We look after plant rooms and equipment halls that were laid out for people: stairs, doors, handles, valves. I want us to build our own full-size humanoid robot on two legs to do rounds and light handling there, about 60 a year. It has to pass a 700 mm doorway, stand no taller than 1.85 m, weigh under 70 kg, climb stairs with 200 mm risers and crouch. Each hand should hold 3 kg anywhere in its reach, and the grip should get at least 600 mm from the shoulder. Our motion software is written for 51 freedoms, counting every finger joint.

The sites are indoors and dry. It runs on 48 V like our other kit, and I'd like an hour of work per charge, with the battery changed on site. It carries the sensors we already use: a depth camera, 90 x 25 x 25 mm with two M3 threads 45 mm apart in its base, and a lidar, 65 x 65 x 60 mm with four M3 threads on a 54 mm square. The lidar should see all round. A stop button must cut the drives and leave the computer on. Our test rig clips to two M10 eye bolts to DIN 580.

We're a small machine shop. We have no moulds or press tools, and nobody who winds motors or cuts gears. Our own technicians will repair these, so a damaged arm or leg must come off without cutting a cable.

# The design

**What the body has to carry**

I design for 60 kg plus 3 kg in each hand, so 66 kg. On one leg the hip sits 149 mm from the middle: 66 x 9.81 x 0.149 = 96 N·m of roll. Stepping up with the thigh level puts at most 66 x 9.81 x 0.419 = 271 N·m on the knee. Standing on the tip of one foot, 165 mm ahead of the ankle, takes 107 N·m. With the arm straight, the load hangs 664 mm from the shoulder and gives 19.5 N·m. I allow 4 kg of arm, centred 0.35 m out, for another 14 N·m.

**Fifty-one freedoms**

Each leg gets six, each arm seven, the waist three and each hand eleven. In a hand, the five end joints follow by coupling links, so it needs six drives. The neck is fixed, since the waist turns 60° each way.

**One drive layout in four sizes**

Outside the hands, twenty-five joints use rotary drives. A single size would simplify spares, but it would have to be the knee's. Its bought motor, reducer and bearing weigh 1.84 kg, and 25 sets make 46 kg. Four sizes bring that to about 20 kg.

All four share a layout: a turned housing and nose around a bought frameless motor, hollow reducer and crossed-roller bearing. That suits a shop that turns and mills but cuts no gears. The nose stands 0.12 mm short of the mounting plate, so the mounting screws clamp the bearing's outer ring. Dowels pin the housing, reducer ring and nose together.

| Size | Case, mm | Joints | Motor x ratio, N·m | Rated / peak, N·m |
|---|---|---|---|---|
| S | 72 | shoulder roll, arm twist, elbow, forearm twist, ankle | 0.85 x 100 = 85 | 28 / 57 |
| M | 84 | hip yaw, shoulder pitch, waist yaw | 1.6 x 100 = 160 | 47 / 110 |
| M | 84 | waist roll and pitch | 1.6 x 160 = 256 | 75 / 123 |
| L | 120 | hip pitch and roll | 5.5 x 48 = 264 | 90 / 200 |
| XL | 144 | knee | 9 x 48 = 432 | 115 / 340 |

S and M use strain wave gears, which are short and light. The knee should reach 720°/s to swing the leg. At 100:1 its motor would turn at 12,000 rpm, so the large drives use 48:1 planetary gears and run at 5,760 rpm at most.

**Knee drive up in the thigh**

A drive on the knee axis is simplest, but it hangs 419 mm below the hip. I put it 147 mm below, where the same mass has an eighth of the inertia about the hip. A crank, a straight rod and a lever, both arms 48 mm, carry the torque down.

At 340 N·m the rod takes 340 / 0.048 = 7.1 kN. The lever's working arm shrinks toward the ends of travel, so the driver board limits the rod to 9 kN. Full torque is there from about 29° to 105° of bend. At 135° it is 9,000 x 0.0182 = 164 N·m, against 136 N·m for a crouch on two legs with level thighs.

Crank, cheek and rod are 42CrMo4. The rod's eyes are its weakest section: 9,000 / (8 x 10) = 113 MPa. Quenched and tempered, the steel yields above 650 MPa; fatigue at the bores is still to be worked out. Its 14 mm pins are held on both sides.

**Two small drives for one ankle**

A drive on each ankle axis would put two cases down at the foot, and an S drive alone gives only 57 N·m. Two S drives stacked in the calf work the foot through rods instead. In mid-travel they pitch it together with 2 x 57 x 33/30 = 125 N·m; against each other they roll it with 104 N·m.

**Hips and waist**

The hip pitch axes lean 30° down and outward. The backs of their drives then form a V that opens upward, and the waist cables come down in it. Hip pitch, roll and yaw meet in one point. At the waist, a post carries the pitch drive, and a fork above it carries the chest. Roll and pitch are supported at both ends, by the drive's bearing and an idler bearing.

**Arms and hands**

Shoulder roll and elbow are barrel drives in forks, each followed by a twist drive. One milled bracket serves all four places. Two 200 N linear servos in each forearm tilt the hand on a cross.

Tendons from the forearm would make the hand lighter, but they would have to cross a wrist that tilts 45° each way, through a 7 mm bore. I put a 12 mm square actuator behind each finger, four side by side in an 82 mm wide palm. The palm is symmetrical, so one pattern makes both hands.

**A head the lidar can see out of**

On top of the head the lidar would see best and be hit first in a fall. I hang it upside down under the crown, with its dome in an open frame. Four pillars remain in its view. The camera looks out of the brow.

**Metal, covers and 60 sets a year**

The links of legs, waist and shoulders are mostly milled from 7075-T6; drive housings, upper arm tubes, forearm frames, palms and the chest frame are 6061-T6. The chest's front and back plates are flat, so they are laser-cut. Covers are PA12, laser-sintered and painted. That needs no mould or draft, and lets the larger covers carry their own hollow screw posts down to the frame. Most walls are 2.4 mm.

**Power and cables**

The battery holds 48 V x 12 Ah = 576 Wh. It slides into the back on two acetal rails, plugs itself into a dock and is held by two M4 screws. Each limb has a fused harness, partly through the hollow shafts. The tightest places are the 12 mm bores of waist yaw and pitch, where two 5.5 mm leg harnesses and a 2.2 mm data lead lie side by side. Leg harnesses part at hip and knee, arm harnesses at shoulder and elbow. Braking energy goes through a chopper into a 50 W resistor.

**Order of assembly and service**

Drives are built first, on the bench. The pelvis back plate takes the waist roll drive and post, then the legs, the front plate and the covers. The chest frame follows with its yaw drive, then the arms, chest covers, eye bolts, battery and head. Harness sections are threaded before each joint is closed. For repair, the covers come off, the in-line connector is parted and the limb is unbolted. A whole leg comes off with its hip plate, once the pelvis's front plate is off.

**Check against the brief**

- Height: met, 61 + 394 + 419 + 122 + 70 + 612 = 1,678 mm, under 1,850.
- Doorway: met standing, 607 of 700 mm over the elbow caps with the arms straight down. Sway in walking is to be tested.
- Mass: not shown. The 60 kg is a design mass; the pieces must be added up against 70 kg and the sum confirmed on a scale. Also open with the brakes and stronger drives called for below.
- Reach: met, 664 mm to the grip for the 600 asked.
- 3 kg anywhere in reach: missed as a lasting hold. Held out sideways, shoulder roll needs some 33 N·m against 28 rated and 57 peak. Wrist roll at 45° is also over its rating. Held forward with the trunk upright, the waist needs about 67 of its rated 75 N·m, but bent to 45° I estimate it near its 123 N·m peak. Such poses must be short. A lasting hold needs the M drive at shoulder roll, 47 N·m rated against 33, in a larger fork and bracket that may widen the shoulders. For the bent waist even the XL drive, 115 N·m rated, is too weak, so a stronger one with room for it, and stronger wrist servos, have to be worked out. Grip on real objects is to be tested.
- Stairs and crouching: the knee's peak torque is there, 340 N·m for 271; the motion is to be tested. Standing on one leg (96 N·m at hip roll, 90 rated), on the tip of one foot (107 N·m at the ankle, 62 rated) and in a deep crouch (136 N·m at the knee, 115 rated) can't be held for long. How long, and how many stairs in a row, must be worked out from the motors' heat; if that is too little for your rounds, the drives must grow. At the 70 kg limit the tip of one foot would take 76 x 9.81 x 0.165 = 123 of the ankle's 125 N·m peak, so the leg loads must be worked out again once the added mass is known.
- 51 freedoms and 48 V: met, 12 + 14 + 3 + 22 joints and a 48 V pack.
- One hour per charge: to be tested; it allows an average of 576 W.
- Battery change on site: open. Two screws free the pack, but the robot sinks without power, so it needs brakes first, or a stand.
- Sensor mountings: met, two M3 screws 45 mm apart and four on a 54 mm square. All-round lidar view: missed behind the four pillars. The lidar must move on top of the crown, at most 1,678 + 60 = 1,738 mm up, where a fall may break it; its dome then points up, so how much floor it sees from there, and whether the camera shows the steps ahead, is to be tested.
- Stop button: met while the rail's transistors are sound, it opens the drive rail only. One that fails short would keep the drives live, so a second cut-off in series has to be worked out. The joints have no brakes, so a stopped robot sinks; I left them out to save mass, and it needs the rig or clear floor around it. It could come down on whoever pressed the button, so the leg and waist drives need spring-applied brakes that close whenever the rail is dead, and a timer must let it come to a stand on both feet before the rail opens. Brake size, the room for it and the delay have to be worked out and tested on the rig; the brakes eat into the 10 kg between design mass and limit.
- Eye bolts: fitted, two M10 in the chest's top plate. Their hold isn't shown: only 8 of 17 mm of thread sit in its aluminium, so the pull of a caught fall must be worked out there and at the plate's M4 screws.
- Dry indoor use: met; the covers have open vents and would not suit wet sites.
- Limb removal without cutting cables: met, by the connectors at hip and shoulder.
- 60 a year: no piece needs a mould or press tool, but that is 1,500 drives, and the machine hours are not costed; they must be before release.

The model that follows has none of these changes yet, and can't be released without them.

design.py (build123d, millimetres) builds the pieces and their assembly, and ends with product, the parts list, where each made piece names the folder of its shop programs. Its other words: bodies: what moves as one, the first standing still; joins: how the copies of a body hold; joints: a tree, each at 0 in the pose drawn; loops: pins that close a linkage; couples: gears, screws, belts and cables; cables: drawn only; order: each copy with the way it comes from, and how far; show: about six seconds of the product at work; yearly: how many are made in a year; spec: the ratings, loads, sizes and flows of such a product; drives: what moves each axis; tools: tool points with their payload; balances: it walks, flies, swims or balances. Part 1 of 5:

FILE: design.py
"""A full-size humanoid of 51 freedoms. It faces -y; its left side is +x."""
import math
from bisect import bisect
from collections import defaultdict, namedtuple
from contextlib import contextmanager
from functools import cache
from itertools import accumulate, pairwise

from build123d import *


# ---------------------------------------------------------------- skeleton
HIP_X, HIP_SLANT = 149, 30
THIGH, KNEE_INSET, SHANK = 419, 11, 394
ANKLE_DROP, ANKLE_HEIGHT = 14, 61  # roll axis under the pitch axis; pitch axis over the sole
WAIST_ROLL_Z, WAIST_POST = 122, 70
SHOULDER_X, SHOULDER_Z, SHOULDER_SLANT = 222, 325, 20
ARM_OFFSET, UPPER_ARM, FOREARM = 31, 267, 277
SIDES = {"left": 1, "right": -1}

WAIST_LEAN = 5
POSE = {
    "hip pitch": (23.5, 21), "hip roll": (-4.5, 0.5), "hip yaw": (-5.5, -7.5), "knee": (37.5, 62), "ankle pitch": (None, -19), "ankle roll": (None, -2),
    "shoulder pitch": (-33, -15), "shoulder roll": (5, 8.5), "arm twist": (-7, 3), "elbow": (48, 65), "forearm twist": (-2, 10),
    "wrist pitch": (2, 10), "wrist roll": (-2, -5), "thumb swing": (25, 25), "thumb": (12, 25),
    "index": (10, 6), "middle": (10, 6), "ring": (10, 6), "little": (10, 6),
}
RANGE = {
    "waist roll": (-15, 15), "waist pitch": (-20, 45), "waist yaw": (-60, 60),
    "hip pitch": (-110, 110), "hip roll": (-30, 120), "hip yaw": (-45, 45), "knee": (-5, 135), "ankle pitch": (-35, 40), "ankle roll": (-20, 20),
    "shoulder pitch": (-60, 170), "shoulder roll": (-15, 150), "arm twist": (-120, 120), "elbow": (0, 130), "forearm twist": (-120, 120),
    "wrist pitch": (-45, 45), "wrist roll": (-45, 45), "thumb swing": (0, 90), "thumb": (0, 45),
    "index": (0, 80), "middle": (0, 80), "ring": (0, 80), "little": (0, 80),
}

# ---------------------------------------------------------------- fits and screws
PRESS, SLIP, BOND = 0.03, 0.04, 0.06  # on the diameter: tight, running, glued
LENGTHS = (6, 8, 10, 12, 16, 20, 25, 30, 35, 40)  # of stock screws
WALL, SEAM = 2.4, 0.3  # covers
Thread = namedtuple("Thread", "pitch clear head sink")  # sink: the counterbore's diameter
THREAD = {2: Thread(0.4, 2.4, 3.8, 4.4), 2.5: Thread(0.45, 2.9, 4.5, 5.2), 3: Thread(0.5, 3.4, 5.5, 6.2), 4: Thread(0.7, 4.5, 7, 7.8),
          5: Thread(0.8, 5.5, 8.5, 9.3), 6: Thread(1, 6.6, 10, 10.8), 8: Thread(1.25, 9, 13, 14), 10: Thread(1.5, 11, 16, 17)}
LEAD_IN = 0.4
ADD, CUT, KEEP = Mode.ADD, Mode.SUBTRACT, Mode.INTERSECT
FAR = 700  # beyond any piece


# ---------------------------------------------------------------- sketches and features
def sin(degrees):
    return math.sin(math.radians(degrees))


def cos(degrees):
    return math.cos(math.radians(degrees))


def polar(radius, angle, about=(0, 0)):
    return about[0] + radius * cos(angle), about[1] + radius * sin(angle)


def circle_of(diameter, count, first=0):
    return [polar(diameter / 2, first + 360 * k / count) for k in range(count)]


def both(spots):
    """The spots and their mirror images across the first coordinate."""
    return [(side * u, *rest) for u, *rest in spots for side in (1, -1)]


def mirrored(half):
    """A whole outline from its right half, listed from the bottom up."""
    return [*half, *((-u, *rest) for u, *rest in reversed(half) if u)]


def outline(corners):
    """A face through corners (u, v) or (u, v, radius)."""
    points, runs = [Vector(c[0], c[1]) for c in corners], []
    for k, here in enumerate(points):
        radius = corners[k][2] if len(corners[k]) > 2 else 0
        back, on = (points[k - 1] - here).normalized(), (points[(k + 1) % len(points)] - here).normalized()
        half = back.get_angle(on) / 2
        reach = radius * cos(half) / sin(half)
        runs.append((here + back * reach, here + (back + on).normalized() * (radius / sin(half) - radius), here + on * reach) if radius else (here,))
    return _face(runs)


def belt(circles):
    """The face inside a belt laid anticlockwise round circles (u, v, radius); a negative radius presses it in from outside."""
    normals = []
    for (u0, v0, r0), (u1, v1, r1) in zip(circles, [*circles[1:], circles[0]]):
        normals.append(math.degrees(math.atan2(v1 - v0, u1 - u0) - math.acos((r0 - r1) / math.hypot(u1 - u0, v1 - v0))))
    runs = []
    for k, (u, v, r) in enumerate(circles):
        sweep = (normals[k] - normals[k - 1]) % 360 - (360 if r < 0 else 0)
        runs.append(tuple(Vector(*polar(r, normals[k - 1] + sweep * f, (u, v))) for f in ((0, 0.5, 1) if r else (0,))))
    return _face(runs)


def _face(runs):
    edges = []
    for run, following in zip(runs, [*runs[1:], runs[0]]):
        if len(run) == 3:
            edges.append(Edge.make_three_point_arc(*run))
        if (following[0] - run[-1]).length > 1e-6:
            edges.append(Edge.make_line(run[-1], following[0]))
    return Face(Wire(edges))


def disc(diameter, at=(0, 0)):
    return Face(Wire.make_circle(diameter / 2, Plane((*at, 0))))


def rect(u0, u1, v0, v1, radius=0):
    return outline([(u0, v0, radius), (u1, v0, radius), (u1, v1, radius), (u0, v1, radius)])


def slot(a, b, width):
    return belt([(*a, width / 2), (*b, width / 2)])


def cove(u, v, radius):
    """Fills the corner between a floor at v and the wall that ends it at u."""
    return rect(u - radius, u, v, v + radius) - disc(2 * radius, (u - radius, v + radius))


# Sketches across x are drawn in (y, z), across y in (x, z), across z in (x, y).
ACROSS = {"x": Plane.YZ, "y": Plane.XZ, "z": Plane.XY}
ALONG = {"x": Vector(1, 0, 0), "y": Vector(0, 1, 0), "z": Vector(0, 0, 1)}


def laid(axis, shape, level):
    return Pos(ALONG[axis] * level) * (ACROSS[axis].location * shape)


def prism(axis, face, start=-FAR, end=FAR):
    return Solid.extrude(laid(axis, face, start), ALONG[axis] * (end - start))


def pad(axis, faces, start=-FAR, end=FAR, mode=ADD):
    """Extrudes one sketch or several between two levels of an axis."""
    add([prism(axis, face, start, end) for face in (faces if isinstance(faces, list) else [faces])], mode=mode)


def pocket(axis, faces, start=-FAR, end=FAR):
    pad(axis, faces, start, end, CUT)


def spun(corners, axis="z"):
    """A profile (radius, height) revolved about an axis."""
    solid = Solid.revolve(Plane.XZ.location * outline(corners), 360, Axis.Z)
    return {"x": Rot(0, 90, 0), "y": Rot(-90, 0, 0), "z": Rot(0, 0, 0)}[axis] * solid


def facing(direction, level):
    """The place on a face that looks toward direction, such as "-x", with its z pointing out of it."""
    axis, sign = direction[1], int(direction[0] + "1")
    return Plane(ALONG[axis] * level, x_dir=ALONG["y" if axis == "x" else "x"], z_dir=ALONG[axis] * sign).location


def spots_on(direction, level, spots):
    """Places on that face, at spots given in the coordinates of a sketch across its axis."""
    return [Pos(ACROSS[direction[1]].from_local_coords((u, v, 0))) * facing(direction, level) for u, v in spots]


def around(place, spots, rise=0):
    return [place * Pos(u, v, rise) for u, v in spots]


def sink(places, profile):
    tool = spun(profile)
    add([place * tool for place in places], mode=CUT)


def drill(places, diameter, depth, lead=0):
    r = diameter / 2
    mouth = [(r, -lead), (r + lead, 0)] if lead else [(r, 0)]
    sink(places, [(0, 0), (0, -depth), (r, -depth), *mouth])


def tap(places, size, depth):
    """Blind threads, with the tap drill three pitches deeper."""
    pitch = THREAD[size].pitch
    core, floor = (size - pitch) / 2, depth + 3 * pitch
    sink(places, [(0, 0), (0, -floor - 0.6 * core), (core, -floor), (core, -depth), (size / 2, -depth), (size / 2, 0)])


def ream(places, diameter, depth, lead=0):
    """Blind fits, with the drill a little deeper."""
    r, core = diameter / 2, (round(diameter, 1) - 0.2) / 2
    mouth = [(r, -lead), (r + lead, 0)] if lead else [(r, 0)]
    sink(places, [(0, 0), (0, -depth - 1 - 0.6 * core), (core, -depth - 1), (core, -depth), (r, -depth), *mouth])


def counterbore(places, size, depth, head, above=0):
    """Clearance holes whose screw heads bear head deep; above clears the way for the driver."""
    clear, wide = THREAD[size].clear / 2, THREAD[size].sink / 2
    sink(places, [(0, above), (0, -depth), (clear, -depth), (clear, -head), (wide, -head), (wide, above)])


def oval(u0, u1, v0, v1, n, count=20):
    """A closed curve in that box; n is 2 for an ellipse, 6 for nearly a rectangle."""
    a, b = (u1 - u0) / 2, (v1 - v0) / 2
    turns = [360 * (k + 1.5) / count for k in range(count)]
    reach = [(abs(cos(t)) ** n + abs(sin(t)) ** n) ** (-1 / n) for t in turns]
    points = [Vector(u0 + a + a * r * cos(t), v0 + b + b * r * sin(t)) for t, r in zip(turns, reach)]
    return Wire([Edge.make_spline(points, periodic=True, parameters=list(range(count + 1)))])


def even(rows, count):
    """Rows at even steps, on curves that pass through the given ones and never overshoot them."""
    steps = [math.hypot(b[0] - a[0], max(abs(v - u) for u, v in zip(a[1:5], b[1:5]))) for a, b in zip(rows, rows[1:])]
    rates = [[(v - u) / h for u, v in zip(a, b)] for a, b, h in zip(rows, rows[1:], steps)]
    slopes = [rates[0], *([2 * p * q / (p + q) if p * q > 0 else 0 for p, q in zip(a, b)] for a, b in zip(rates, rates[1:])), rates[-1]]
    run, out = [0, *accumulate(steps)], []
    for i in range(count):
        s = run[-1] * i / (count - 1)
        k = min(bisect(run, s) - 1, len(steps) - 1)
        t, h = (s - run[k]) / steps[k], steps[k]
        out.append([(1 + 2 * t) * (1 - t) ** 2 * a + t * (1 - t) ** 2 * h * p + t * t * (3 - 2 * t) * b + t * t * (t - 1) * h * q
                    for a, b, p, q in zip(rows[k], rows[k + 1], slopes[k], slopes[k + 1])])
    return out


def lofted(axis, rows, wall=0, ends=(0, 0), count=10):
    """A smooth body through rows (level, u0, u1, v0, v1, n). With a wall it is the room inside; ends move its first and last level inward."""
    def lean(k, i):
        a, b = rows[max(k - 1, 0)], rows[min(k + 1, len(rows) - 1)]
        return min(math.hypot(1, (b[i] - a[i]) / (b[0] - a[0])), 3)
    inner = [[r[0], *(r[i] + wall * lean(k, i) * (1 if i % 2 else -1) for i in range(1, 5)), r[5]] for k, r in enumerate(rows)]
    inner[0][0] += ends[0]
    inner[-1][0] -= ends[1]
    points = 4 * min(round(max(r[5] for r in rows)) + 2, 9)
    return Solid.make_loft([laid(axis, oval(*r[1:], points), r[0]) for r in even(inner, count)])


def flared(axis, first, start, second, end):
    """A ruled body from one sketch to another."""
    return Solid.make_loft([laid(axis, first.outer_wire(), start), laid(axis, second.outer_wire(), end)], ruled=True)


def inset(circles, by):
    return [(u, v, r - by) for u, v, r in circles]


def half_space(axis, side, level=0):
    return prism(axis, rect(-FAR, FAR, -FAR, FAR), level, side * FAR)


def other_hand(part):
    return Part(part.mirror(Plane.YZ).solids())


# ---------------------------------------------------------------- the skin
CHEST_BAND = [(-150, -74, 78, 98, 366, 4), (-75, -86, 90, 90, 371, 4.2), (0, -89, 93, 89, 372, 4.2), (75, -86, 90, 90, 371, 4.2), (150, -74, 78, 98, 366, 4)]
CHEST_BARREL = [(80, -76, 76, -135, 135, 4), (105, -98, 98, -130, 130, 4), (135, -112, 112, -125, 120, 3.4), (188, -130, 130, -120, 116, 2.6), (245, -142, 142, -117, 117, 2.3),
                (300, -142, 142, -117, 117, 2.3), (335, -135, 135, -112, 112, 2.3), (355, -120, 120, -104, 104, 2.4), (369, -98, 98, -95, 95, 2.6), (378, -66, 66, -85, 85, 2.6)]
PANEL_FACE, PANEL_TOP, PANEL_LEAN = -98, 310, 3.6
PANEL = [(94, 135, 6), (70, PANEL_TOP, 16)]  # half of the raised chest panel
TURNTABLE_Z, TURNTABLE_R = 68, 47.5


def panel_plane(depth=0):
    return Pos(0, PANEL_FACE + depth, PANEL_TOP) * Rot(PANEL_LEAN, 0, 0) * Pos(0, 0, -PANEL_TOP)


@cache
def chest_body(wall=0):
    with BuildPart() as body:
        add(lofted("x", CHEST_BAND, wall, count=5))
        add(lofted("z", CHEST_BARREL, wall), mode=KEEP)
        r, z = TURNTABLE_R - wall, TURNTABLE_Z + 0.5 - wall
        add(spun([(0, z), (r, z), (r + 1, 73 + wall), (r + 12, 87 + wall, 14), (r + 30, 95 + wall), (0, 95 + wall)]))
        if not wall:
            foot = [(u + 11, v + (11 if v == PANEL_TOP else 0), r + 9) for u, v, r in PANEL]
            raised = panel_plane() * flared("y", outline(mirrored(PANEL)), 0, outline(mirrored(foot)), 20)
            add(raised - chest_body(WALL / 2))
    return body.part


HEAD = [(432, -26, 26, -36, 26, 2.2), (438, -42, 42, -57, 44, 2.6), (452, -56, 56, -68, 58, 3.2), (478, -66, 66, -69, 68, 4), (510, -72, 72, -66, 73, 4.6), (545, -75, 75, -68, 75, 4.6),
        (570, -74, 74, -72, 69, 4.4), (588, -68, 68, -69, 58, 3.6), (601, -56, 56, -59, 43, 3), (609, -36, 36, -42, 25, 2.6), (612, -14, 14, -18, 8, 2.2)]
NECK_SEAM, NECK_R = 410, 29.5


@cache
def head_body(wall=0):
    return lofted("z", HEAD[:-1] if wall else HEAD, wall, (wall, wall / 2), count=18)


YOKE_SIDE = [(0, 0, 35), (52, 46, 13), (-52, 46, 13)]
YOKE_CREASE, YOKE_DISC, YOKE_DISC_R, YOKE_LEAN = 50, 60, 32, 15


@cache
def yoke_body(wall=0):
    def ring(level, lean, circles):
        return Pos(level, 0, 0) * Rot(0, lean, 0) * laid("x", belt(inset(circles, wall)).outer_wire(), 0)
    plain = lambda f: [(u * f, v * f, YOKE_DISC_R + (r - YOKE_DISC_R) * f) for u, v, r in YOKE_SIDE]
    with BuildPart() as body:
        add(Solid.make_loft([ring(0, 0, YOKE_SIDE), ring(YOKE_CREASE - wall, 8, YOKE_SIDE)], ruled=True))
        add(Solid.make_loft([ring(YOKE_CREASE - wall, 8, YOKE_SIDE), ring(YOKE_DISC - 3 - wall, 12, plain(0.7)), ring(YOKE_DISC - wall, YOKE_LEAN, plain(0.06))]))
        if not wall:
            add(Pos(YOKE_DISC, 0, 0) * Rot(0, YOKE_LEAN, 0) * prism("x", disc(2 * YOKE_DISC_R - 2), -1, 0.8))
        mirror(about=Plane.YZ)
        r = TURNTABLE_R - 1 - wall
        add(spun([(0, 50), (r + 7, 50), (r + 7, 56 - wall), (r, 62 - wall, 4), (r, TURNTABLE_Z - 0.5 + wall), (0, TURNTABLE_Z - 0.5 + wall)]))
    return body.part


# The pelvis fans from rim to rim: (slant, x of the section's middle, its z, half depth, half height, n).
PELVIS = [(0, 0, 57, 100, 99, 2.5), (9, 30, 58, 101, 100, 2.5), (17, 57, 57, 101, 101, 2.35), (25, 79, 46, 98, 96, 2.2)]
RIM_ALONG, RIM_R, DISH_ALONG, RIM_BLEND = 63.5, 88, 68, 5  # along: from the hip centre, on the pitch axis
SADDLE = [(50, 126, 30), (112, 184), (112, 210)]
SHIELD = [(42, -36, 30), (56, 30, 60), (88, 88, 26), (0, 101, 150)]
EMBLEM = [(36, -30), (29, 54, 12)]
HIP_AXIS = Pos(HIP_X, 0, 0) * Rot(0, 90 + HIP_SLANT, 0)  # z along the pitch axis, out of the pelvis


@cache
def pelvis_loft(wall=0):
    def ring(slant, x, z, deep, high, n, side):
        return Pos(side * x, 0, z) * Rot(0, side * slant, 0) * laid("x", oval(wall - deep, deep - wall, wall - high, high - wall, n), 0)
    rows = [*PELVIS, (HIP_SLANT, *polar(-RIM_ALONG - max(wall, 0), -HIP_SLANT, (HIP_X, 0)), RIM_R + 3, RIM_R, 2.05)]
    return Solid.make_loft([*(ring(*row, -1) for row in reversed(rows[1:])), *(ring(*row, 1) for row in rows)])


THIGH_DRUM = (-6, -147)
THIGH_SIDE = [(82, -59, 88), (-94, -59, 88), (-94, -232, 480), (-33, -458, 39), (44, -458, 41), (44, -282, 260), (82, -174, 130)]
THIGH_WIDTH = [(-57, -480), (-57, -325, 60), (-52, -270, 60), (-52, -40), (35, -40), (35, -480)]
THIGH_EDGE = 11
DRUM = [(24, 84.5, 120), (31, 84.5, 105), (37, 84, 66), (44, 82.5, 22), (51, 80, 6), (57, 76, 1), (59, 71, 0)]  # x, radius, length of its tail
DRUM_TAIL = 265


def drum_section(radius, tail):
    turns = range(-180, 180, 15)
    points = [Vector(*polar(radius + tail * math.exp(-(t / 26) ** 2), DRUM_TAIL + t, THIGH_DRUM)) for t in turns]
    return Wire([Edge.make_spline(points, periodic=True, parameters=list(range(len(points) + 1)))])


@cache
def thigh_body(wall=0):
    side = outline(THIGH_SIDE)
    with BuildPart() as body:
        pad("x", Face(side.outer_wire().offset_2d(-wall)) if wall else side, -70, 50)
        pad("y", outline([(u - math.copysign(wall, u), *rest) for u, *rest in THIGH_WIDTH]), mode=KEEP)
        fillet([e for e in body.edges() if e.bounding_box().size.X < 12], THIGH_EDGE - wall)
        add(Solid.make_loft([laid("x", drum_section(r - wall, tail), x - wall) for x, r, tail in DRUM]))
    return body.part


SHANK_HALF, SHANK_EDGE = 42, 4
SHANK_ROWS = [(-412, -37, 37, -30, 42, 7), (-315, -38, 38, -49, 42, 9), (-230, -40.5, 40.5, -54, 44, 9), (-165, -SHANK_HALF, SHANK_HALF, -61, 45.5, 9), (-100, -SHANK_HALF, SHANK_HALF, -64, 33, 9), (-30, -41, 41, -58, 24, 8)]
SHANK_SIDE = [(-70, -430), (60, -430), (60, -135), (20, -66, 10), (0, -45, 20), (-40, -45, 30), (-70, -96)]


@cache
def shank_body(wall=0):
    with BuildPart() as body:
        add(lofted("z", SHANK_ROWS, wall, (-wall, -wall), count=10))
        pad("x", outline([(u, v - 1.3 * wall, *r) for u, v, *r in SHANK_SIDE]), mode=KEEP)
        fillet([edge for edge in body.faces().sort_by(SortBy.AREA)[-1].edges() if edge.bounding_box().min.Z > -150], SHANK_EDGE - wall)
    return body.part


FOOT_PLAN = [(0, -122, 44), (0.01, -78, 44), (150, -2, -116), (0, 52, 35), (-150, -2, -116), (-0.01, -78, 44)]
FOOT_TOP = [(-190, -70), (95, -70), (95, -24), (-40, -19, 60), (-90, -23, 20), (-110, -29, 20), (-190, -30)]
SOLE, TOE_CREASE = 4, (-104, -26.8)

FORK_GAP, CHEEK_R = 28, 39
COWL_ROWS = [(-39.5, -8, 8, -46, 46, 3), (-35, -20, 20, -52, 52, 3.2), (-22, -33, 33, -56, 56, 3.4), (0, -39, 39, -57, 57, 3.4), (26, -39, 39, -55, 55, 3.2), (49.5, -36, 36, -46, 46, 3)]
COWL_FACETS = [(54.5, -45), (48.5, 55)]  # the flats on its two ends
SHOULDER_SEAM, ELBOW_SEAM, ARM_R = -61, -87, 40
HOOD_ROWS = [(SHOULDER_SEAM + 0.5, -9, 71, -ARM_R, ARM_R, 2), (-40, -9, 71, -ARM_R, ARM_R, 2.1), (-15, -12, 66, -35, 35, 2.6), (8, -12, 54, -29, 29, 3.4), (22, -12, 39, -27.4, 27.4, 4), (37, -12, 19, -27, 27, 4)]
HOOD_SCOOP = [(28, 12, 8), (28, -31, 8), (55, -33, 6)]
UPPER_ARM_ROWS = [(-UPPER_ARM, -43, 43, -30, 30, 3.4), (-232, -41, 41, -33, 33, 3.2), (-212, -38.5, 38.5, -34, 34, 2.9), (-180, -36.5, 36.5, -35.5, 35.5, 2.3), (-115, -39.5, 39.5, -39.5, 39.5, 2.05),
                  (SHOULDER_SEAM - 0.5, -ARM_R, ARM_R, -ARM_R, ARM_R, 2)]
ELBOW_HALF, ELBOW_CAP_R, ELBOW_BROW = 50, 27, -201


@cache
def upper_arm_body(wall=0):
    with BuildPart() as body:
        add(lofted("z", UPPER_ARM_ROWS, wall, (0, -wall), count=12))
        half = [(CHEEK_R - wall, 39 - wall / 2, 8), (ELBOW_CAP_R + 1 - wall / 2, ELBOW_HALF - wall), (0, ELBOW_HALF - wall)]
        add(Pos(0, 0, -UPPER_ARM) * spun([*((r, -x, *f) for r, x, *f in reversed(half)), *half], "x"))
    return body.part


FOREARM_ROWS = [(-FOREARM, -33, 33, -17.5, 17.5, 5), (-250, -33.5, 33.5, -24, 32, 4.6), (-225, -35.5, 35.5, -28, 41, 4.2), (-200, -39, 39, -32, 42, 3.8), (-165, -39.5, 39.5, -37, 42, 3.4), (-100, -41, 41, -41, 41, 3), (-93, -41, 41, -41, 41, 3)]
WRIST_HALF, WRIST_R, WRIST_GAP = 37.5, 18.5, 17.5
FOREARM_FRONT = [(-39.5, -150), (-24.5, -237, 2), (-19, -237, 2), (-19, -290)]  # a facet, and the step round the wrist's notch


@cache
def forearm_body(wall=0):
    with BuildPart() as body:
        add(lofted("z", FOREARM_ROWS, wall, (0, wall), count=13))
        front = [(y + wall, z + wall, *r) for y, z, *r in FOREARM_FRONT]
        pocket("x", outline([(-FAR, front[0][1]), *front, (-FAR, front[-1][1])]))
        pad("z", disc(2 * (ARM_R - wall) - 0.6), -100, ELBOW_SEAM - 0.5 + wall)
        r, top = WRIST_R - wall, 17 - FOREARM - wall
        boss = prism("x", belt([(0, -FOREARM, r), (r - 2, top - 2, 2), (2 - r, top - 2, 2)]), wall - WRIST_HALF, WRIST_HALF - wall)
        add(boss if wall else boss.chamfer(1.5, None, [edge for edge in boss.edges() if edge.bounding_box().size.X < 1]))
    return body.part


X, Y, Z = ALONG.values()
FRAME, JOINTS, ANGLE = {"pelvis": Location()}, [], {}


def flipped(place, side):
    """A place of the left side, mirrored for the right."""
    (x, y, z), (a, b, c) = place.position, place.orientation
    return place if side > 0 else Location((-x, y, z), (a, -b, -c))


def point(place, at=(0, 0, 0)):
    return (place * Pos(*at)).position


def way(place, direction):
    return point(place, direction) - place.position


def joint(name, kind, on, moves, place, axis, **more):
    JOINTS.append({"name": name, "type": kind, "on": on, "moves": moves, "at": place.position, "axis": way(place, axis), **more})


def link(name, on, axis_name, at, axis, side=1, prefix="", angle=None):
    angle = POSE[axis_name][side < 0] if angle is None else angle
    at = at if isinstance(at, Location) else Pos(*at)
    axis = Vector(axis.X, side * axis.Y, side * axis.Z)
    rest = FRAME[on] * flipped(at, side)
    FRAME[prefix + name], ANGLE[prefix + axis_name] = rest * Location((0, 0, 0), axis, angle), angle
    joint(prefix + axis_name, "hinge", on, prefix + name, rest, axis, range=[limit - angle for limit in RANGE[axis_name]])


def leg_links(p, s):
    link("hip", "pelvis", "hip pitch", (HIP_X, 0, 0), -way(HIP_AXIS, Z), s, p)
    link("collar", p + "hip", "hip roll", (0, 0, 0), -Y, s, p)
    link("thigh", p + "collar", "hip yaw", (0, 0, 0), Z, s, p)
    link("shank", p + "thigh", "knee", (-KNEE_INSET, 0, -THIGH), X, s, p)
    up = way(Rot(*FRAME[p + "shank"].orientation).inverse(), Z)
    level = (math.degrees(math.atan2(-up.Y, up.Z)), -math.degrees(math.asin(up.X))) if s > 0 else (None, None)
    link("ankle cross", p + "shank", "ankle pitch", (0, 0, -SHANK), X, s, p, level[0])
    link("foot", p + "ankle cross", "ankle roll", (0, 0, -ANKLE_DROP), -Y, s, p, level[1])


SHOULDER_AXIS = Pos(SHOULDER_X, 0, SHOULDER_Z) * Rot(0, 90 - SHOULDER_SLANT, 0)  # z along the pitch axis, out of the chest


def arm_links(p, s):
    link("shoulder", "chest", "shoulder pitch", SHOULDER_AXIS.position, -way(SHOULDER_AXIS, Z), s, p)
    link("shoulder barrel", p + "shoulder", "shoulder roll", (0, 0, 0), -Y, s, p)
    link("upper arm", p + "shoulder barrel", "arm twist", (ARM_OFFSET, 0, 0), Z, s, p)
    link("elbow barrel", p + "upper arm", "elbow", (0, 0, -UPPER_ARM), -X, s, p)
    link("forearm", p + "elbow barrel", "forearm twist", (0, ARM_OFFSET, 0), Z, s, p)
    link("wrist cross", p + "forearm", "wrist pitch", (0, 0, -FOREARM), -X, s, p)
    link("hand", p + "wrist cross", "wrist roll", (0, 0, 0), -Y, s, p)


leg_links("left ", 1)
PELVIS_Z = -point(FRAME["left foot"], (0, 0, ANKLE_DROP - ANKLE_HEIGHT)).Z
FRAME["pelvis"] = Pos(0, 0, PELVIS_Z)
JOINTS.clear()
link("waist post", "pelvis", "waist roll", (0, 0, WAIST_ROLL_Z), Y, angle=0)
link("waist yoke", "waist post", "waist pitch", (0, 0, WAIST_POST), X, angle=WAIST_LEAN)
link("chest", "waist yoke", "waist yaw", (0, 0, 0), Z, angle=0)
for side_name, sign in SIDES.items():
    leg_links(side_name + " ", sign)
    arm_links(side_name + " ", sign)


# ---------------------------------------------------------------- standard parts
@cache
def make_screw(standard, size, length):
    r = size / 2
    with BuildPart() as screw:
        if standard == "ISO4762":
            head, high, key = THREAD[size].head / 2, size, {2: 1.5, 2.5: 2, 3: 2.5, 4: 3, 5: 4, 6: 5}[size]
            add(spun([(0, -length), (0.76 * r, -length), (r, 0.12 * size - length), (r, 0), (head, 0), (head, 0.9 * high), (0.9 * head, high), (0, high)]))
        elif standard == "ISO7380":
            head, high, key = min(0.95 * size, 5.25), 0.55 * size, {3: 2, 4: 2.5, 5: 3, 6: 4}[size]
            add(spun([(0, -length), (r, -length), (r, 0), (head, 0), (head, 0.4 * high, 0.3), (0.45 * size, high), (0, high)]))
        else:
            head, high, key = 0.95 * size, 0.83 * size, 0.55 * size
            add(spun([(0, -length), (0.2 * r, -length), (r, 0.8 * size - length), (r, 0), (head, 0), (head, 0.55 * high), (0.65 * head, high), (0, high)]))
        pocket("z", outline(circle_of(key / cos(30), 6)), 0.45 * high, high)
    return screw.part


@cache
def make_ring(outside, bore, length):
    """A bush, a bearing's ring or a magnet ring."""
    with BuildPart() as ring:
        pad("z", disc(outside), 0, length)
        pocket("z", disc(bore))
    return ring.part


@cache
def make_dowel(diameter, length):
    r, lead = diameter / 2, diameter / 10
    with BuildPart() as dowel:
        add(spun([(0, 0), (r - lead, 0), (r, lead), (r, length - lead), (r - lead, length), (0, length)]))
    return dowel.part


def bush_seat(bore):
    """H7, for a wrapped bush of ISO 3547 with a wall of 1."""
    return bore + 2.01


def pin_seat(diameter):
    """Grips a ground g6 pivot pin."""
    return diameter - 0.03


Bearing = namedtuple("Bearing", "bore inner outer outside width")
BEARINGS = {"6704": Bearing(20, 23.2, 23.7, 27, 4), "6802": Bearing(15, 17.9, 18.4, 24, 5), "6902": Bearing(15, 19.2, 19.7, 28, 7), "NA4904": Bearing(20, 25, 25.5, 37, 17)}
IDLER_BEARING, ROTOR_BEARING, KNEE_BEARING = (BEARINGS[number] for number in ("6802", "6704", "NA4904"))


def bearing_seat(place, number, lip):
    """A bearing's seat in the face at place, with a lip behind its outer ring."""
    b = BEARINGS[number]
    drill([place], b.outside - 0.02, b.width, LEAD_IN)
    drill([place], b.outside - 3, b.width + lip)


# ---------------------------------------------------------------- joint drives, four sizes of one layout
# z is the axis and points out of the output; z = 0 is the face of the plate that the drive is bolted to. The nose stands NIP short of it, so the
# mounting screws clamp the output bearing's outer ring, the nose and the flange of the reducer's ring onto the housing; two dowels pin the last three.
# The hub screws pass through the output flange into the reducer's output; the flange stands NIP short of that, and so clamps the inner ring.
class Drive(namedtuple("Drive", "name case housing plate face bearing reducer stator rotor board mount out pilot dowel rear leads pole_pairs")):
    """bearing: bore, outside, width; reducer: outside, width; rotor: outside, seat; mount, out, rear: thread, circle, count; leads: circle and size of their holes."""
    back = property(lambda d: -d.housing - CAP)
    bearing_z = property(lambda d: PILOT_RISE - d.bearing[2])
    boss_top = property(lambda d: d.bearing_z + BOSS)
    reducer_top = property(lambda d: d.bearing_z - 1)
    thread_end = property(lambda d: d.reducer_top - CARRIER)
    web_top = property(lambda d: d.reducer_top - d.reducer[1])
    ring_z = property(lambda d: d.web_top - 1)
    ring_bore = property(lambda d: d.reducer[0] - 7)
    web_bottom = property(lambda d: d.web_top - WEB)
    hub_end = property(lambda d: d.web_top - 2 * ROTOR_BEARING.width - 1.5)
    board_z = property(lambda d: BOARD_RECESS - d.housing)
    motor_top = property(lambda d: d.web_bottom - 1)
    motor_bottom = property(lambda d: d.board_z + 2.4)
    rotor_end = property(lambda d: d.board_z + ROTOR_RING_GAP + MAGNET_RING)
    output_ring_z = property(lambda d: d.board_z + OUTPUT_RING_GAP)
    switch_row = property(lambda d: d.leads[0] / 2 - 10)
    window_y = property(lambda d: max(d.board / 2 - 22, 11))
    mount_spots = property(lambda d: circle_of(d.mount[1], d.mount[2], 180 / d.mount[2]))
    pin_spots = property(lambda d: circle_of(d.mount[1], 2))
    out_spots = property(lambda d: circle_of(d.out[1], d.out[2], 180 / d.out[2]))
    dowel_spots = property(lambda d: circle_of(d.out[1], 2))
    lead_spots = property(lambda d: circle_of(d.leads[0], 4, 90)[1:])
    cap_spots = property(lambda d: circle_of(d.rear[1], 3) if d.mount[2] == 6 else circle_of(d.rear[1], 4)[:3])
    link_spots = property(lambda d: circle_of(d.rear[1], d.rear[2], 45))
    rear_pin_spots = property(lambda d: circle_of(d.rear[1], 2, REAR_PIN_ANGLE[d.name]))
    ear_spots = property(lambda d: [polar(d.board / 2 + EAR_REACH, angle) for angle in EAR_ANGLES])
    board_place = property(lambda d: Pos(0, 0, d.board_z) * Rot(0, 180, 0))


CAP, CAP_FLOOR, WEB, BOARD, PILOT_RISE, BOSS, CARRIER, RING_FLANGE, RING_PIN = 7, 1.8, 3, 1.6, 1.5, 4, 5, 4, 6
SHAFT_BORE, TUBE, WINDING, DOWEL_RISE, WINDOW = 15, 14, 2, 3.5, 32
CABLE_BORE, CABLE_WAY = 12, 10  # the bore passes an XT30 plug, 10.2 x 5.2; the way leads from it to the cap's window
S = Drive("S", 72, 43, 5, 6, (35, 60, 10), (60, 14), 56, (38, 33), 58, (3, 66, 8), (4, 27, 6), 16, 4, (3, 64, 4), (46, 1.6), 7)
M = Drive("M", 84, 50, 6, 7, (45, 70, 10), (70, 17), 66, (44, 38), 68, (4, 77, 8), (5, 36, 6), 20, 5, (4, 75, 4), (55, 1.75), 7)
L = Drive("L", 120, 51, 8, 9, (80, 96, 8), (98, 20), 98, (76, 70), 102, (6, 108, 6), (6, 60, 6), 30, 6, (3, 109, 4), (86, 3), 14)
XL = Drive("XL", 144, 51, 8, 3, (100, 116, 8), (120, 20), 120, (98, 92), 124, (6, 130, 8), (6, 70, 8), 36, 8, (3, 132, 4), (108, 3), 21)
ROTOR_HUB_R, ROTOR_SHOULDER, REDUCER_BORE = 15, 11.2, 19
NIP = 0.12  # more than a bearing's ring may be under its width
REGISTER, REGISTER_DEPTH, REAR_PIN, REAR_PIN_RISE, REAR_PIN_ANGLE = 1.2, 1.5, 5, 4, {"S": 34, "M": 57}  # the cap's rim; its dowels in the housing and behind the cap
BOARD_RECESS, BOARD_BORE, EAR, EAR_REACH, EAR_ANGLES = 1.8, 14, 5.6, 2.5, (11, 169, 281)  # the ears are spaced so that the board goes in one way only
MAGNET_RING, ROTOR_RING_GAP, OUTPUT_RING_GAP, OUTPUT_RING, RING_SEAT = 1.5, 2, 1.3, 29, 13.4  # gaps: from the board to each ring's face
PHASES = {"U": 90, "V": 180, "W": 270}  # the board's half bridges, turned from the cap's window
COOLED, SWITCH_SHIFT, GAP_PAD, LAND_RISE = (L, XL), 2, (26, 10, 1), 3.3  # the cap's land stands this far over the board, and takes the transistors' heat


@cache
def make_housing(d):
    """Holds the stator, and the rotor's two bearings in a hub that reaches into the rotor."""
    r, c, top, end = d.case / 2, LEAD_IN, d.web_top, d.hub_end
    spigot, stator, board = (d.ring_bore - SLIP) / 2, (d.stator + BOND) / 2, d.board / 2 + 0.1
    seat, lip, depth = (ROTOR_BEARING.outside - 0.02) / 2, ROTOR_BEARING.outside / 2 - 1, ROTOR_BEARING.width
    register, shoulder = r - REGISTER - SLIP / 2, REGISTER_DEPTH - d.housing
    with BuildPart() as housing:
        add(spun([(seat + c, top), (spigot - c, top), (spigot, top - c), (spigot, d.ring_z), (r - c, d.ring_z), (r, d.ring_z - c), (r, shoulder), (register, shoulder),
                  (register, c - d.housing), (register - c, -d.housing),
                  (board, -d.housing), (board, d.board_z), (stator + c, d.board_z), (stator, d.board_z + c), (stator, d.motor_top - WINDING), (stator - 1, d.motor_top - WINDING),
                  (stator - 1, d.web_bottom), (ROTOR_HUB_R, d.web_bottom), (ROTOR_HUB_R, end), (seat + c, end), (seat, end + c), (seat, end + depth), (lip, end + depth),
                  (lip, top - depth), (seat, top - depth), (seat, top - c)]))
        tap(around(Location(), d.mount_spots, d.ring_z), d.mount[0], 12)
        ream(around(Location(), d.pin_spots, d.ring_z), d.mount[0] - 0.02, RING_PIN)
        rear = facing("-z", -d.housing)
        tap(around(rear, d.cap_spots), 3, 7)
        if d is not XL:
            tap(around(rear, d.link_spots), d.rear[0], 9)
        if d in (S, M):
            ream([Pos(*spot) * rear for spot in d.rear_pin_spots], d.rear[0] - 0.02, REAR_PIN)
        pocket("z", [slot(polar(board - 4, angle), polar(r + 4, angle), EAR + 0.4) for angle in EAR_ANGLES], -d.housing, d.board_z)
        tap([Pos(*spot) * facing("-z", d.board_z) for spot in d.ear_spots], 2, 5)
    return housing.part


@cache
def make_nose(d):
    """Seats the output bearing, and is centred on the reducer's ring."""
    r, c, end, under = d.case / 2, LEAD_IN, d.ring_z + RING_FLANGE, d.bearing_z - 2
    seat, lip, ring = (d.bearing[1] - 0.02) / 2, d.bearing[1] / 2 - 2, (d.reducer[0] + SLIP) / 2
    with BuildPart() as nose:
        add(spun([(seat + c, -NIP), (r - c, -NIP), (r, -NIP - c), (r, end + c), (r - c, end), (ring + c, end), (ring, end + c), (ring, under), (lip, under), (lip, d.bearing_z), (seat, d.bearing_z), (seat, -NIP - c)]))
        pocket("z", [disc(THREAD[d.mount[0]].clear, spot) for spot in d.mount_spots])
        ream(around(facing("-z", end), d.pin_spots), d.mount[0] - 0.02, RING_PIN + 0.5)
    return nose.part


@cache
def make_cap(d, journal):
    """Centred on the housing by its rim; the board's sockets lie in its window. With a journal, it is dowelled too, and runs in a fork's idler cheek or carries the link behind it."""
    r, room, edge, top, bore = d.case / 2, d.board / 2 - 1.5, 1 if d in (S, M) else 3, -d.housing, CABLE_BORE / 2
    neck, end, floor = IDLER_BEARING.bore / 2 + 0.005, d.back - 1 - IDLER_BEARING.width, d.back + CAP_FLOOR
    hub = [(8.8, d.back), (8.8, d.back - 1), (neck, d.back - 1), (neck, end + LEAD_IN), (neck - LEAD_IN, end), (bore, end)] if journal else [(bore, d.back)]
    rim, inside, face = top + REGISTER_DEPTH - 0.2, r - REGISTER, d.board_z - BOARD - LAND_RISE
    land = [(d.switch_row - 6, floor), (d.switch_row - 6, face), (d.switch_row + 8, face), (d.switch_row + 8, floor)] if d in COOLED else []
    with BuildPart() as cap:
        add(spun([(room, top), (inside, top), (inside, rim - 0.3), (inside + 0.3, rim), (r, rim), (r, d.back + edge / 2), (r - edge / 2, d.back), *hub, (bore, floor - 1), (bore + 1, floor), *land, (room, floor)]))
        rear = facing("-z", d.back)
        counterbore(around(rear, d.cap_spots), 3, CAP, 3.2)
        if d is not XL:
            drill(around(rear, d.link_spots), THREAD[d.rear[0]].clear, CAP)
        drill(around(Location(), d.ear_spots, top), 4.6, 2.4)  # over the heads of the board's screws
        pocket("z", rect(-WINDOW / 2, WINDOW / 2, d.window_y, r + 8, 4.5))
        if land:
            pocket("z", rect(-WINDOW / 2, WINDOW / 2, 10, d.window_y + 9), floor, face)
        if journal:
            pocket("z", [disc(d.rear[0] + 0.01, spot) for spot in d.rear_pin_spots])
        else:
            pocket("z", rect(-CABLE_WAY / 2, CABLE_WAY / 2, 0, d.window_y + 1))
    return cap.part


def cap_room(d):
    """What lies under the level of a cooled cap's land."""
    return prism("z", disc(d.board - 3) - disc(CABLE_BORE), d.back + CAP_FLOOR - 1, d.board_z - BOARD - LAND_RISE)


@cache
def make_gap_pad():
    wide, deep, thick = GAP_PAD
    with BuildPart() as part:
        pad("z", rect(-wide / 2, wide / 2, -deep / 2, deep / 2), -thick, 0)
    return part.part


@cache
def make_flange(d):
    seat, shoulder, pilot, c = d.bearing[0] / 2 + 0.01, d.bearing[0] / 2 + 2, (d.pilot - SLIP) / 2, LEAD_IN
    end = d.boss_top + NIP
    with BuildPart() as flange:
        add(spun([(CABLE_BORE / 2, end), (seat - c, end), (seat, end + c), (seat, PILOT_RISE), (shoulder, PILOT_RISE), (shoulder, d.face - c), (shoulder - c, d.face),
                  (pilot, d.face), (pilot, d.face + 2 - c), (pilot - c, d.face + 2), (CABLE_BORE / 2 + c, d.face + 2), (CABLE_BORE / 2, d.face + 2 - c)]))
        pocket("z", [disc(THREAD[d.out[0]].clear, spot) for spot in d.out_spots])
        pocket("z", [disc(d.dowel - 0.02, spot) for spot in d.dowel_spots])
    return flange.part


@cache
def make_rotor_shaft(d):
    """Its tip is bonded into the reducer's input with retaining compound."""
    neck, tip, drum, c = ROTOR_BEARING.bore / 2 + 0.005, (REDUCER_BORE - BOND) / 2, (d.rotor[1] - BOND) / 2, LEAD_IN
    top, web, end = d.thread_end - 1, d.hub_end - 0.5, d.rotor_end
    with BuildPart() as shaft:
        add(spun([(SHAFT_BORE / 2, top), (tip - c, top), (tip, top - c), (tip, d.web_top), (neck, d.web_top - 1), (neck, d.hub_end), (ROTOR_SHOULDER, d.hub_end), (ROTOR_SHOULDER, web), (drum, web),
                  (drum, end + c), (drum - c, end), (drum - 2.5, end), (drum - 2.5, web - 3), (SHAFT_BORE / 2, web - 3)]))
    return shaft.part


@cache
def make_rotor(d):
    """The step in its sleeve stops on the shaft's drum."""
    r, seat, top, step, end = d.rotor[0] / 2, d.rotor[1] / 2, d.motor_top - WINDING, d.hub_end - 0.5, d.rotor_end
    with BuildPart() as rotor:
        add(spun([(seat, end), (r, end), (r, top), (seat - 1, top), (seat - 1, step), (seat, step)]))
    return rotor.part


@cache
def make_stator(d):
    r, bore, top, bottom = d.stator / 2, d.rotor[0] / 2 + 0.5, d.motor_top, d.motor_bottom
    with BuildPart() as stator:
        add(spun([(bore, top - WINDING), (bore + 1, top - WINDING), (bore + 1, top, 1.5), (r - 2, top, 1.5), (r - 2, top - WINDING), (r, top - WINDING),
                  (r, bottom + WINDING), (r - 2, bottom + WINDING), (r - 2, bottom, 1.5), (bore + 1, bottom, 1.5), (bore + 1, bottom + WINDING), (bore, bottom + WINDING)]))
    return stator.part


def input_radius(d):
    return d.reducer[0] / 8 + 8.5


@cache
def make_reducer_ring(d):
    with BuildPart() as ring:
        pad("z", disc(d.case), d.ring_z, d.ring_z + RING_FLANGE)
        pad("z", disc(d.reducer[0]), d.ring_z, d.reducer_top - 2)
        pocket("z", [disc(d.ring_bore), *(disc(THREAD[d.mount[0]].clear, spot) for spot in d.mount_spots), *(disc(d.mount[0] + 0.01, spot) for spot in d.pin_spots)])
    return ring.part


@cache
def make_reducer_input(d):
    bore, r, base, top = REDUCER_BORE / 2, input_radius(d), d.web_top, d.thread_end - 0.5
    with BuildPart() as member:
        add(spun([(bore, base), (ROTOR_SHOULDER, base), (ROTOR_SHOULDER, base + 0.5), (r, base + 0.5), (r, top), (bore, top)]))
    return member.part

@cache
def make_reducer_output(d):
    """With the cable tube and its shoulder for the encoder's disc, the threads of the hub screws, and the two dowels that stand through the flange."""
    r, inner, top, race = d.ring_bore / 2 - 0.5, input_radius(d) + 0.5, d.reducer_top - 1.5, d.bearing[0] / 2
    with BuildPart() as member:
        shoulder = d.output_ring_z + MAGNET_RING
        add(spun([(CABLE_BORE / 2, -d.housing), (RING_SEAT / 2, -d.housing), (RING_SEAT / 2, shoulder), (TUBE / 2, shoulder), (TUBE / 2, d.thread_end), (inner, d.thread_end), (inner, d.web_top + 1), (r, d.web_top + 1), (r, top), (race + 2, top),
                  (race + 2, d.bearing_z), (race - 0.01, d.bearing_z), (race - 0.01, d.boss_top), (CABLE_BORE / 2, d.boss_top)]))
        pocket("z", [disc(d.out[0], spot) for spot in d.out_spots], d.thread_end, d.boss_top)
        add([Pos(*spot, d.boss_top - 1) * make_dowel(d.dowel, d.face + DOWEL_RISE - d.boss_top + 1) for spot in d.dowel_spots])
    return member.part


@cache
def make_driver_board(d):
    """Screwed to the housing by three ears. The holes of the motor leads lie right under the winding, outside all that turns."""
    ears = [(-x, y) for x, y in d.ear_spots]
    with BuildPart() as board:
        pad("z", [disc(d.board), *(slot((0.8 * x, 0.8 * y), (x, y), EAR) for x, y in ears)], 0, BOARD)
        fillet([edge for edge in board.edges().filter_by(Axis.Z) if math.isclose(math.hypot(edge.center().X, edge.center().Y), d.board / 2, abs_tol=0.01)
                and min(math.dist((edge.center().X, edge.center().Y), ear) for ear in ears) < EAR], 0.5)
        pocket("z", [disc(BOARD_BORE), *(disc(d.leads[1], spot) for spot in d.lead_spots), *(disc(2.2, ear) for ear in ears)])
    return board.part


@cache
def make_retainer(d):
    """Holds the output bearing of a drive that is bolted by its back."""
    with BuildPart() as retainer:
        pad("z", disc(d.mount[1] + THREAD[d.mount[0]].sink + 1.8), 0, d.plate)
        drive_seat(d, Location())
    return retainer.part


def drive_seat(d, place, above=0):
    """What a plate has where a drive's front is bolted to it; the bearing's outer ring is the pilot."""
    drill([place * facing("-z", 0)], d.bearing[1] + SLIP, PILOT_RISE, LEAD_IN)
    drill([place * facing("-z", 0)], d.bearing[1] - 4, d.plate + above)
    counterbore(around(place, d.mount_spots, d.plate), d.mount[0], d.plate, d.mount[0], above)


HUB_FLOOR = 3


def hub(d, place, thick, floor=HUB_FLOOR):
    """What a link has where it lies on a drive's flange: pilot, dowel holes and sunk screws. place is the drive's."""
    face = place * facing("-z", d.face)
    drill([face], d.pilot, thick, LEAD_IN)
    drill(around(face, d.dowel_spots), d.dowel + 0.02, thick)
    counterbore(around(place, d.out_spots, d.face + thick), d.out[0], thick, thick - floor)


def back_seat(d, place, thick):
    """What a plate has where a drive's back is bolted to it; the cap's journal is the pilot, and its dowels take the torque."""
    face = place * Pos(0, 0, d.back)
    drill([face], 18.5, 1.2)
    drill([face], IDLER_BEARING.bore + 0.05, thick)
    ream(around(face, d.rear_pin_spots), d.rear[0] + 0.02, REAR_PIN_RISE + 0.5)
    counterbore(around(place * facing("-z", d.back - thick), d.link_spots), d.rear[0], thick, thick - 3)


@cache
def make_idler_pin(number):
    """Pressed into a link; its journal runs in that ball bearing."""
    shank, journal, end, c = 6 + PRESS / 2, BEARINGS[number].bore / 2 + 0.005, 1 + BEARINGS[number].width, LEAD_IN
    with BuildPart() as pin:
        add(spun([(4, -9), (shank - c, -9), (shank, c - 9), (shank, 0), (8.8, 0), (8.8, 1), (journal, 1), (journal, end - c), (journal - c, end), (4, end)]))
    return pin.part


def cover_posts(places, length, diameter=9):
    """Posts that stand on a frame's face at these places and reach a cover's wall."""
    return [place * prism("z", disc(diameter), 0, length) for place in places]


POST_FLOOR = 2
FRAME_DOWEL = (4, 12)  # pins two plates of a frame together


def post_holes(places, length=90):
    counterbore([place * Pos(0, 0, length) for place in places], 3, length + 0.2, length - POST_FLOOR)


# ---------------------------------------------------------------- pelvis
HIP_FLANGE, PELVIS_HALF, PELVIS_PLATE, REBATE, PELVIS_BOLTS, PELVIS_DOWELS = 70, 60, 8, 2, 36, 16
HIP_PITCH_DRIVE = HIP_AXIS * Pos(0, 0, -HIP_FLANGE - L.face)
WAIST_FLANGE_Y, POST_FRONT, POST_HALF = 38, -45, 24
WAIST_ROLL_DRIVE = facing("-y", WAIST_FLANGE_Y + M.face)  # in the post's frame
PELVIS_TOP, PELVIS_BOTTOM, PELVIS_COVER_X = 114, -8, 34
IMU_Z, IMU_SIZE, IMU_HOLES = 50, (44, 30, 12), 36


def hip_point(along, across):
    """(x, z) in the pelvis, from the left drive's front face."""
    at = point(HIP_PITCH_DRIVE, (across, 0, along))
    return at.X, at.Z


def pelvis_cover_spots(side):
    if side > 0:
        return spots_on("+y", PELVIS_HALF + PELVIS_PLATE, both([(22, 8), (22, 64)]))
    spots = both([(PELVIS_COVER_X, -PELVIS_HALF - PELVIS_PLATE / 2)])
    return spots_on("+z", PELVIS_TOP, spots) + spots_on("-z", PELVIS_BOTTOM, spots)


def pelvis_fixings(side, across):
    return spots_on("+y" if side > 0 else "-y", side * (PELVIS_HALF + PELVIS_PLATE), both([hip_point(L.plate / 2, k * across) for k in (1, -1)]))


def pelvis_plate(side):
    """What the front and the back plate share"""
    inner, outer = side * PELVIS_HALF, side * (PELVIS_HALF + PELVIS_PLATE)
    pad("y", outline(mirrored([(hip_point(L.plate, 48)[0] - 4, PELVIS_BOTTOM), hip_point(L.plate, 46), hip_point(L.plate, -46), (52, PELVIS_TOP, 10)])), inner, outer)
    rebate = [hip_point(0, 70), hip_point(20, 70), hip_point(20, -70), hip_point(0, -70)]
    pocket("y", [outline(rebate), outline([(-x, z) for x, z in rebate])], inner, inner + side * REBATE)
    window = [(30, 12, 7), (52, 12, 7), (78, 66, 7), (58, 84, 7), (30, 68, 7)]
    pocket("y", [outline(window), outline([(-x, *rest) for x, *rest in window])])
    counterbore(pelvis_fixings(side, PELVIS_BOLTS), 5, PELVIS_PLATE, 3)
    drill(pelvis_fixings(side, PELVIS_DOWELS), FRAME_DOWEL[0] + 0.01, PELVIS_PLATE)
    drill(pelvis_cover_spots(side), 3, PELVIS_PLATE) if side > 0 else tap(pelvis_cover_spots(side), 3, 8)


@cache
def make_pelvis_front_plate():
    ring_back = POST_FRONT - 1
    with BuildPart() as plate:
        pelvis_plate(-1)
        pad("y", outline(mirrored([(19, 84, 4), (19, PELVIS_TOP - 8)])), -PELVIS_HALF, ring_back)
        pad("y", belt([(0, WAIST_ROLL_Z, 19), (-15, 88, 4), (15, 88, 4)]), ring_back - 10, ring_back)
        pocket("y", rect(-24, 24, PELVIS_TOP - 8, FAR, 4), -FAR, -PELVIS_HALF)
        bearing_seat(Pos(0, 0, WAIST_ROLL_Z) * facing("+y", ring_back), "6802", 5)
        pocket("y", [disc(3, spot) for spot in both([(IMU_HOLES / 2, IMU_Z)])])
        pocket("y", disc(12, (0, 16)))
    return plate.part


@cache
def make_pelvis_back_plate():
    floor = WAIST_FLANGE_Y + M.face
    with BuildPart() as plate:
        pelvis_plate(1)
        pad("y", disc(M.case + 5, (0, WAIST_ROLL_Z)), floor - M.plate, PELVIS_HALF + PELVIS_PLATE)
        drill([Pos(0, 0, WAIST_ROLL_Z) * facing("+y", PELVIS_HALF + PELVIS_PLATE)], M.case + 0.6, PELVIS_HALF + PELVIS_PLATE - floor, LEAD_IN)
        drive_seat(M, Pos(0, 0, WAIST_ROLL_Z) * WAIST_ROLL_DRIVE)
        pocket("y", disc(24, (0, 40)))
    return plate.part


@cache
def make_hip_plate():
    half = PELVIS_HALF + REBATE
    with BuildPart() as plate:
        pad("z", outline(mirrored([(46, -half, 2), (60, -32, 10), (60, 32, 10), (46, half, 2)])), 0, L.plate)
        drive_seat(L, Location())
        for side, edge in (("+y", half), ("-y", -half)):
            tap(spots_on(side, edge, both([(PELVIS_BOLTS, L.plate / 2)])), 5, 11)
            ream(spots_on(side, edge, both([(PELVIS_DOWELS, L.plate / 2)])), FRAME_DOWEL[0] - 0.02, FRAME_DOWEL[1] - PELVIS_PLATE + REBATE)
    return plate.part


@cache
def pelvis_shell():
    hump = lambda wall: Pos(0, 0, WAIST_ROLL_Z) * spun([(0, 36), (47.5 - wall, 36), (47.5 - wall, 70), (46 - wall, 106 - wall, 4 - wall), (0, 106 - wall)], "y") + prism("y", slot((0, 66), (0, 100), 24 - 2 * wall), 80, 105.5 - wall)  # over the waist roll drive
    saddle = lambda wall: prism("y", outline(mirrored([(u + wall * (u > 0), v - wall, *r) for u, v, *r in SADDLE])))
    dish = lambda wall: [flipped(HIP_AXIS, side) * spun([(0, 0), (0, -DISH_ALONG - wall), (RIM_R - 12 + wall, -DISH_ALONG - wall, 20), (RIM_R - 5 + wall, -RIM_ALONG - wall + 1), (RIM_R - 5 + wall, 0)]) for side in (1, -1)]
    with BuildPart() as shell:
        rims = [face.outer_wire().edge() for face in pelvis_loft().faces().filter_by(GeomType.PLANE)]
        add(pelvis_loft().fillet(RIM_BLEND, rims) - saddle(0) - dish(0))
        add(hump(0))
        shield = flared("y", outline(mirrored([(u * 1.07, v * 1.07 - 2, *r) for u, v, *r in SHIELD])), -55, outline(mirrored(SHIELD)), -115)
        add((pelvis_loft(-4) & shield) - pelvis_loft(WALL / 2))
        add(prism("y", outline(mirrored(EMBLEM)), -120, -60) - pelvis_loft(-0.8), mode=CUT)
        add((saddle(8) & half_space("y", -1, -40)) - pelvis_loft(WALL / 2), mode=CUT)
        room = pelvis_loft(WALL) - saddle(WALL) - dish(WALL) + hump(WALL)
        add(room - cover_posts(pelvis_cover_spots(1) + pelvis_cover_spots(-1), 60), mode=CUT)
        add([flipped(HIP_AXIS, side) * prism("z", disc(L.bearing[0] + 6), -HIP_FLANGE - 1, 0) for side in (1, -1)], mode=CUT)
        pocket("z", outline(mirrored([(45.5, -62, 14), (45.5, WAIST_FLANGE_Y + 5)])), SADDLE[0][1] - 5, FAR)
        post_holes(pelvis_cover_spots(1) + pelvis_cover_spots(-1))
    return shell.part


@cache
def make_pelvis_shell(side):
    with BuildPart() as shell:
        add(pelvis_shell())
        add(half_space("y", side, side * SEAM / 2), mode=KEEP)
    return shell.part


@cache
def make_inertial_sensor():
    wide, high, deep = IMU_SIZE
    with BuildPart() as sensor:
        pad("z", rect(-wide / 2, wide / 2, -high / 2, high / 2, 3), 0, 3)
        pad("z", rect(-14, 14, -high / 2, high / 2, 2), 3, deep)
        pocket("z", [disc(3.4, spot) for spot in both([(IMU_HOLES / 2, 0)])])
    return sensor.part


# ---------------------------------------------------------------- hip
# The bracket, lug and lug cover are drawn with z along the pitch axis, the collar upright; all about the hip centre.
HIP_HUB_R, HIP_BASE, ROLL_FLANGE_Y, LUG_Y, LUG_THICK, LUG_R = 38, (-63, -53), 55, -54, 8, 17
HIP_BEARING, LUG_BOLTS, LUG_PINS, LUG_DOWEL = "6902", 8, 19, 5
HIP_ROLL_HUB = facing("-y", ROLL_FLANGE_Y + L.face)
HIP_ROLL_DRIVE = HIP_ROLL_HUB * Rot(0, 0, 90)
YAW_FLANGE_Z, COLLAR_R, COLLAR_TOP = -56, 45, -38
HIP_YAW_DRIVE = facing("-z", YAW_FLANGE_Z + M.face)
BRACKET_HUB = Pos(0, 0, -HIP_FLANGE - L.face)
LUG_SPOTS, LUG_PIN_SPOTS = (both([(x, sum(HIP_BASE) / 2)]) for x in (LUG_BOLTS, LUG_PINS))
COLLAR_FRONT, POST_SPREAD, POST_WING, POST_ACCESS = 47.5, 26, -28, 11.5  # the collar's wall under the idler post; the post's foot runs this far round it, and this high


@cache
def make_hip_bracket():
    ring = ROLL_FLANGE_Y + L.face
    with BuildPart() as bracket:
        pad("z", disc(2 * HIP_HUB_R), -HIP_FLANGE, HIP_BASE[0])
        pad("z", outline(mirrored([(25, LUG_Y), (42, -16, 30), (42, ring)])), *HIP_BASE)
        pad("y", belt([(0, 0, L.case / 2 + 1.5), (-42, HIP_BASE[0], 0), (42, HIP_BASE[0], 0)]), ring - L.plate, ring)
        pad("x", cove(ring - L.plate, HIP_BASE[1], 7.5), -42, 42)
        hub(L, BRACKET_HUB, HIP_FLANGE + HIP_BASE[1], 4)
        drive_seat(L, HIP_ROLL_DRIVE, 8)
        tap(spots_on("-y", LUG_Y, LUG_SPOTS), 5, 11)
        ream(spots_on("-y", LUG_Y, LUG_PIN_SPOTS), LUG_DOWEL - 0.02, LUG_THICK)
    return bracket.part


LUG_SIDE, LUG_COVER = [(0, 0, LUG_R), (-23, HIP_BASE[0] + 4, 4), (23, HIP_BASE[0] + 4, 4)], 2


@cache
def make_hip_lug_cover():
    face = LUG_Y - LUG_THICK
    with BuildPart() as cover:
        pad("y", belt(LUG_SIDE), face - LUG_COVER, face)
        fillet(cover.faces().sort_by(Axis.Y)[0].edges(), 1.5)
    return cover.part


@cache
def make_hip_lug():
    with BuildPart() as lug:
        pad("y", belt(LUG_SIDE), LUG_Y - LUG_THICK, LUG_Y)
        bearing_seat(facing("+y", LUG_Y), HIP_BEARING, 1)
        pocket("y", [disc(LUG_DOWEL + 0.01, spot) for spot in LUG_PIN_SPOTS])
        counterbore(spots_on("-y", LUG_Y - LUG_THICK, LUG_SPOTS), 5, LUG_THICK, 5)
    return lug.part


HIP_CAP_DEPTH, HIP_CAP_WALL = 36, 2


@cache
def make_hip_cap():
    """Drawn in the roll drive's frame."""
    r, back, rim = L.case / 2 + 0.2, L.back, L.back + HIP_CAP_DEPTH - HIP_CAP_WALL
    with BuildPart() as cap:
        add(spun([(0, back), (r - 1.5, back), (r, back + 1.5), (r, rim), (r + 1.8, rim), (r + 1.8, back - HIP_CAP_WALL, 4), (0, back - HIP_CAP_WALL)]))
        pocket("z", [disc(THREAD[3].clear, spot) for spot in L.link_spots], -FAR, back + 1)
    return cap.part


@cache
def make_hip_collar():
    """Its wall thickens toward the front, where the idler post spreads into it. The yaw drive slides in sideways over the post's wings."""
    floor, bore, face = YAW_FLANGE_Z + M.face, M.case + 0.6, LUG_Y + 1
    ring = lambda r: slot((0, 0), (0, r - COLLAR_FRONT), 2 * r)
    post = prism("y", belt([(0, 0, 9.5), (-POST_SPREAD - 4, COLLAR_TOP, 0), (POST_SPREAD + 4, COLLAR_TOP, 0)]), face, -20)
    plan = prism("z", outline(mirrored([(10, face), (POST_SPREAD, -36.5), (POST_SPREAD, -20)])))
    with BuildPart() as collar:
        pad("z", ring(COLLAR_R), floor - M.plate, COLLAR_TOP - 6)
        pad("z", [ring(COLLAR_R - 1), ring(COLLAR_R) & rect(-FAR, FAR, -FAR, -32)], COLLAR_TOP - 6, COLLAR_TOP)
        add((post & plan) - prism("z", rect(-FAR, FAR, -bore / 2 - 0.2, 0), POST_WING, FAR))
        pad("z", rect(-30, 30, 0, ROLL_FLANGE_Y, 0), floor - M.plate, COLLAR_TOP)
        pad("y", belt([(0, 0, 37), (-30, COLLAR_TOP, 0), (30, COLLAR_TOP, 0)]), ROLL_FLANGE_Y - 11, ROLL_FLANGE_Y)
        drill([Location()], bore, -floor)
        drive_seat(M, HIP_YAW_DRIVE)
        hub(L, HIP_ROLL_HUB, 11, 4)
        pocket("y", disc(POST_ACCESS, (0, -L.out[1] / 2)), face, 0)  # for the counterbore and the driver of the hub's lowest screw
        drill([facing("-y", face)], 12, 11, LEAD_IN)
    return collar.part


# ---------------------------------------------------------------- thigh and knee
KNEE_AT, LEVER, LEVER_ANGLE = (0, -THIGH), 48, 114  # the shank's lever, from its back, over the top
RING_X, OUTER_LEG, INNER_PLATE, KNEE_HALF, KNEE_BOSS_R = (-11, -3), (7, 18), (-45, -39), 17, 24
KNEE_DRIVE = Pos(0, *THIGH_DRUM) * facing("-x", RING_X[1])
ARCH_R, ARCH_CIRCLE, BRIDGE_R = (62, 84), 78.7, XL.case / 2 + 1.5  # the head's arch between the plates; its bridge over the drive
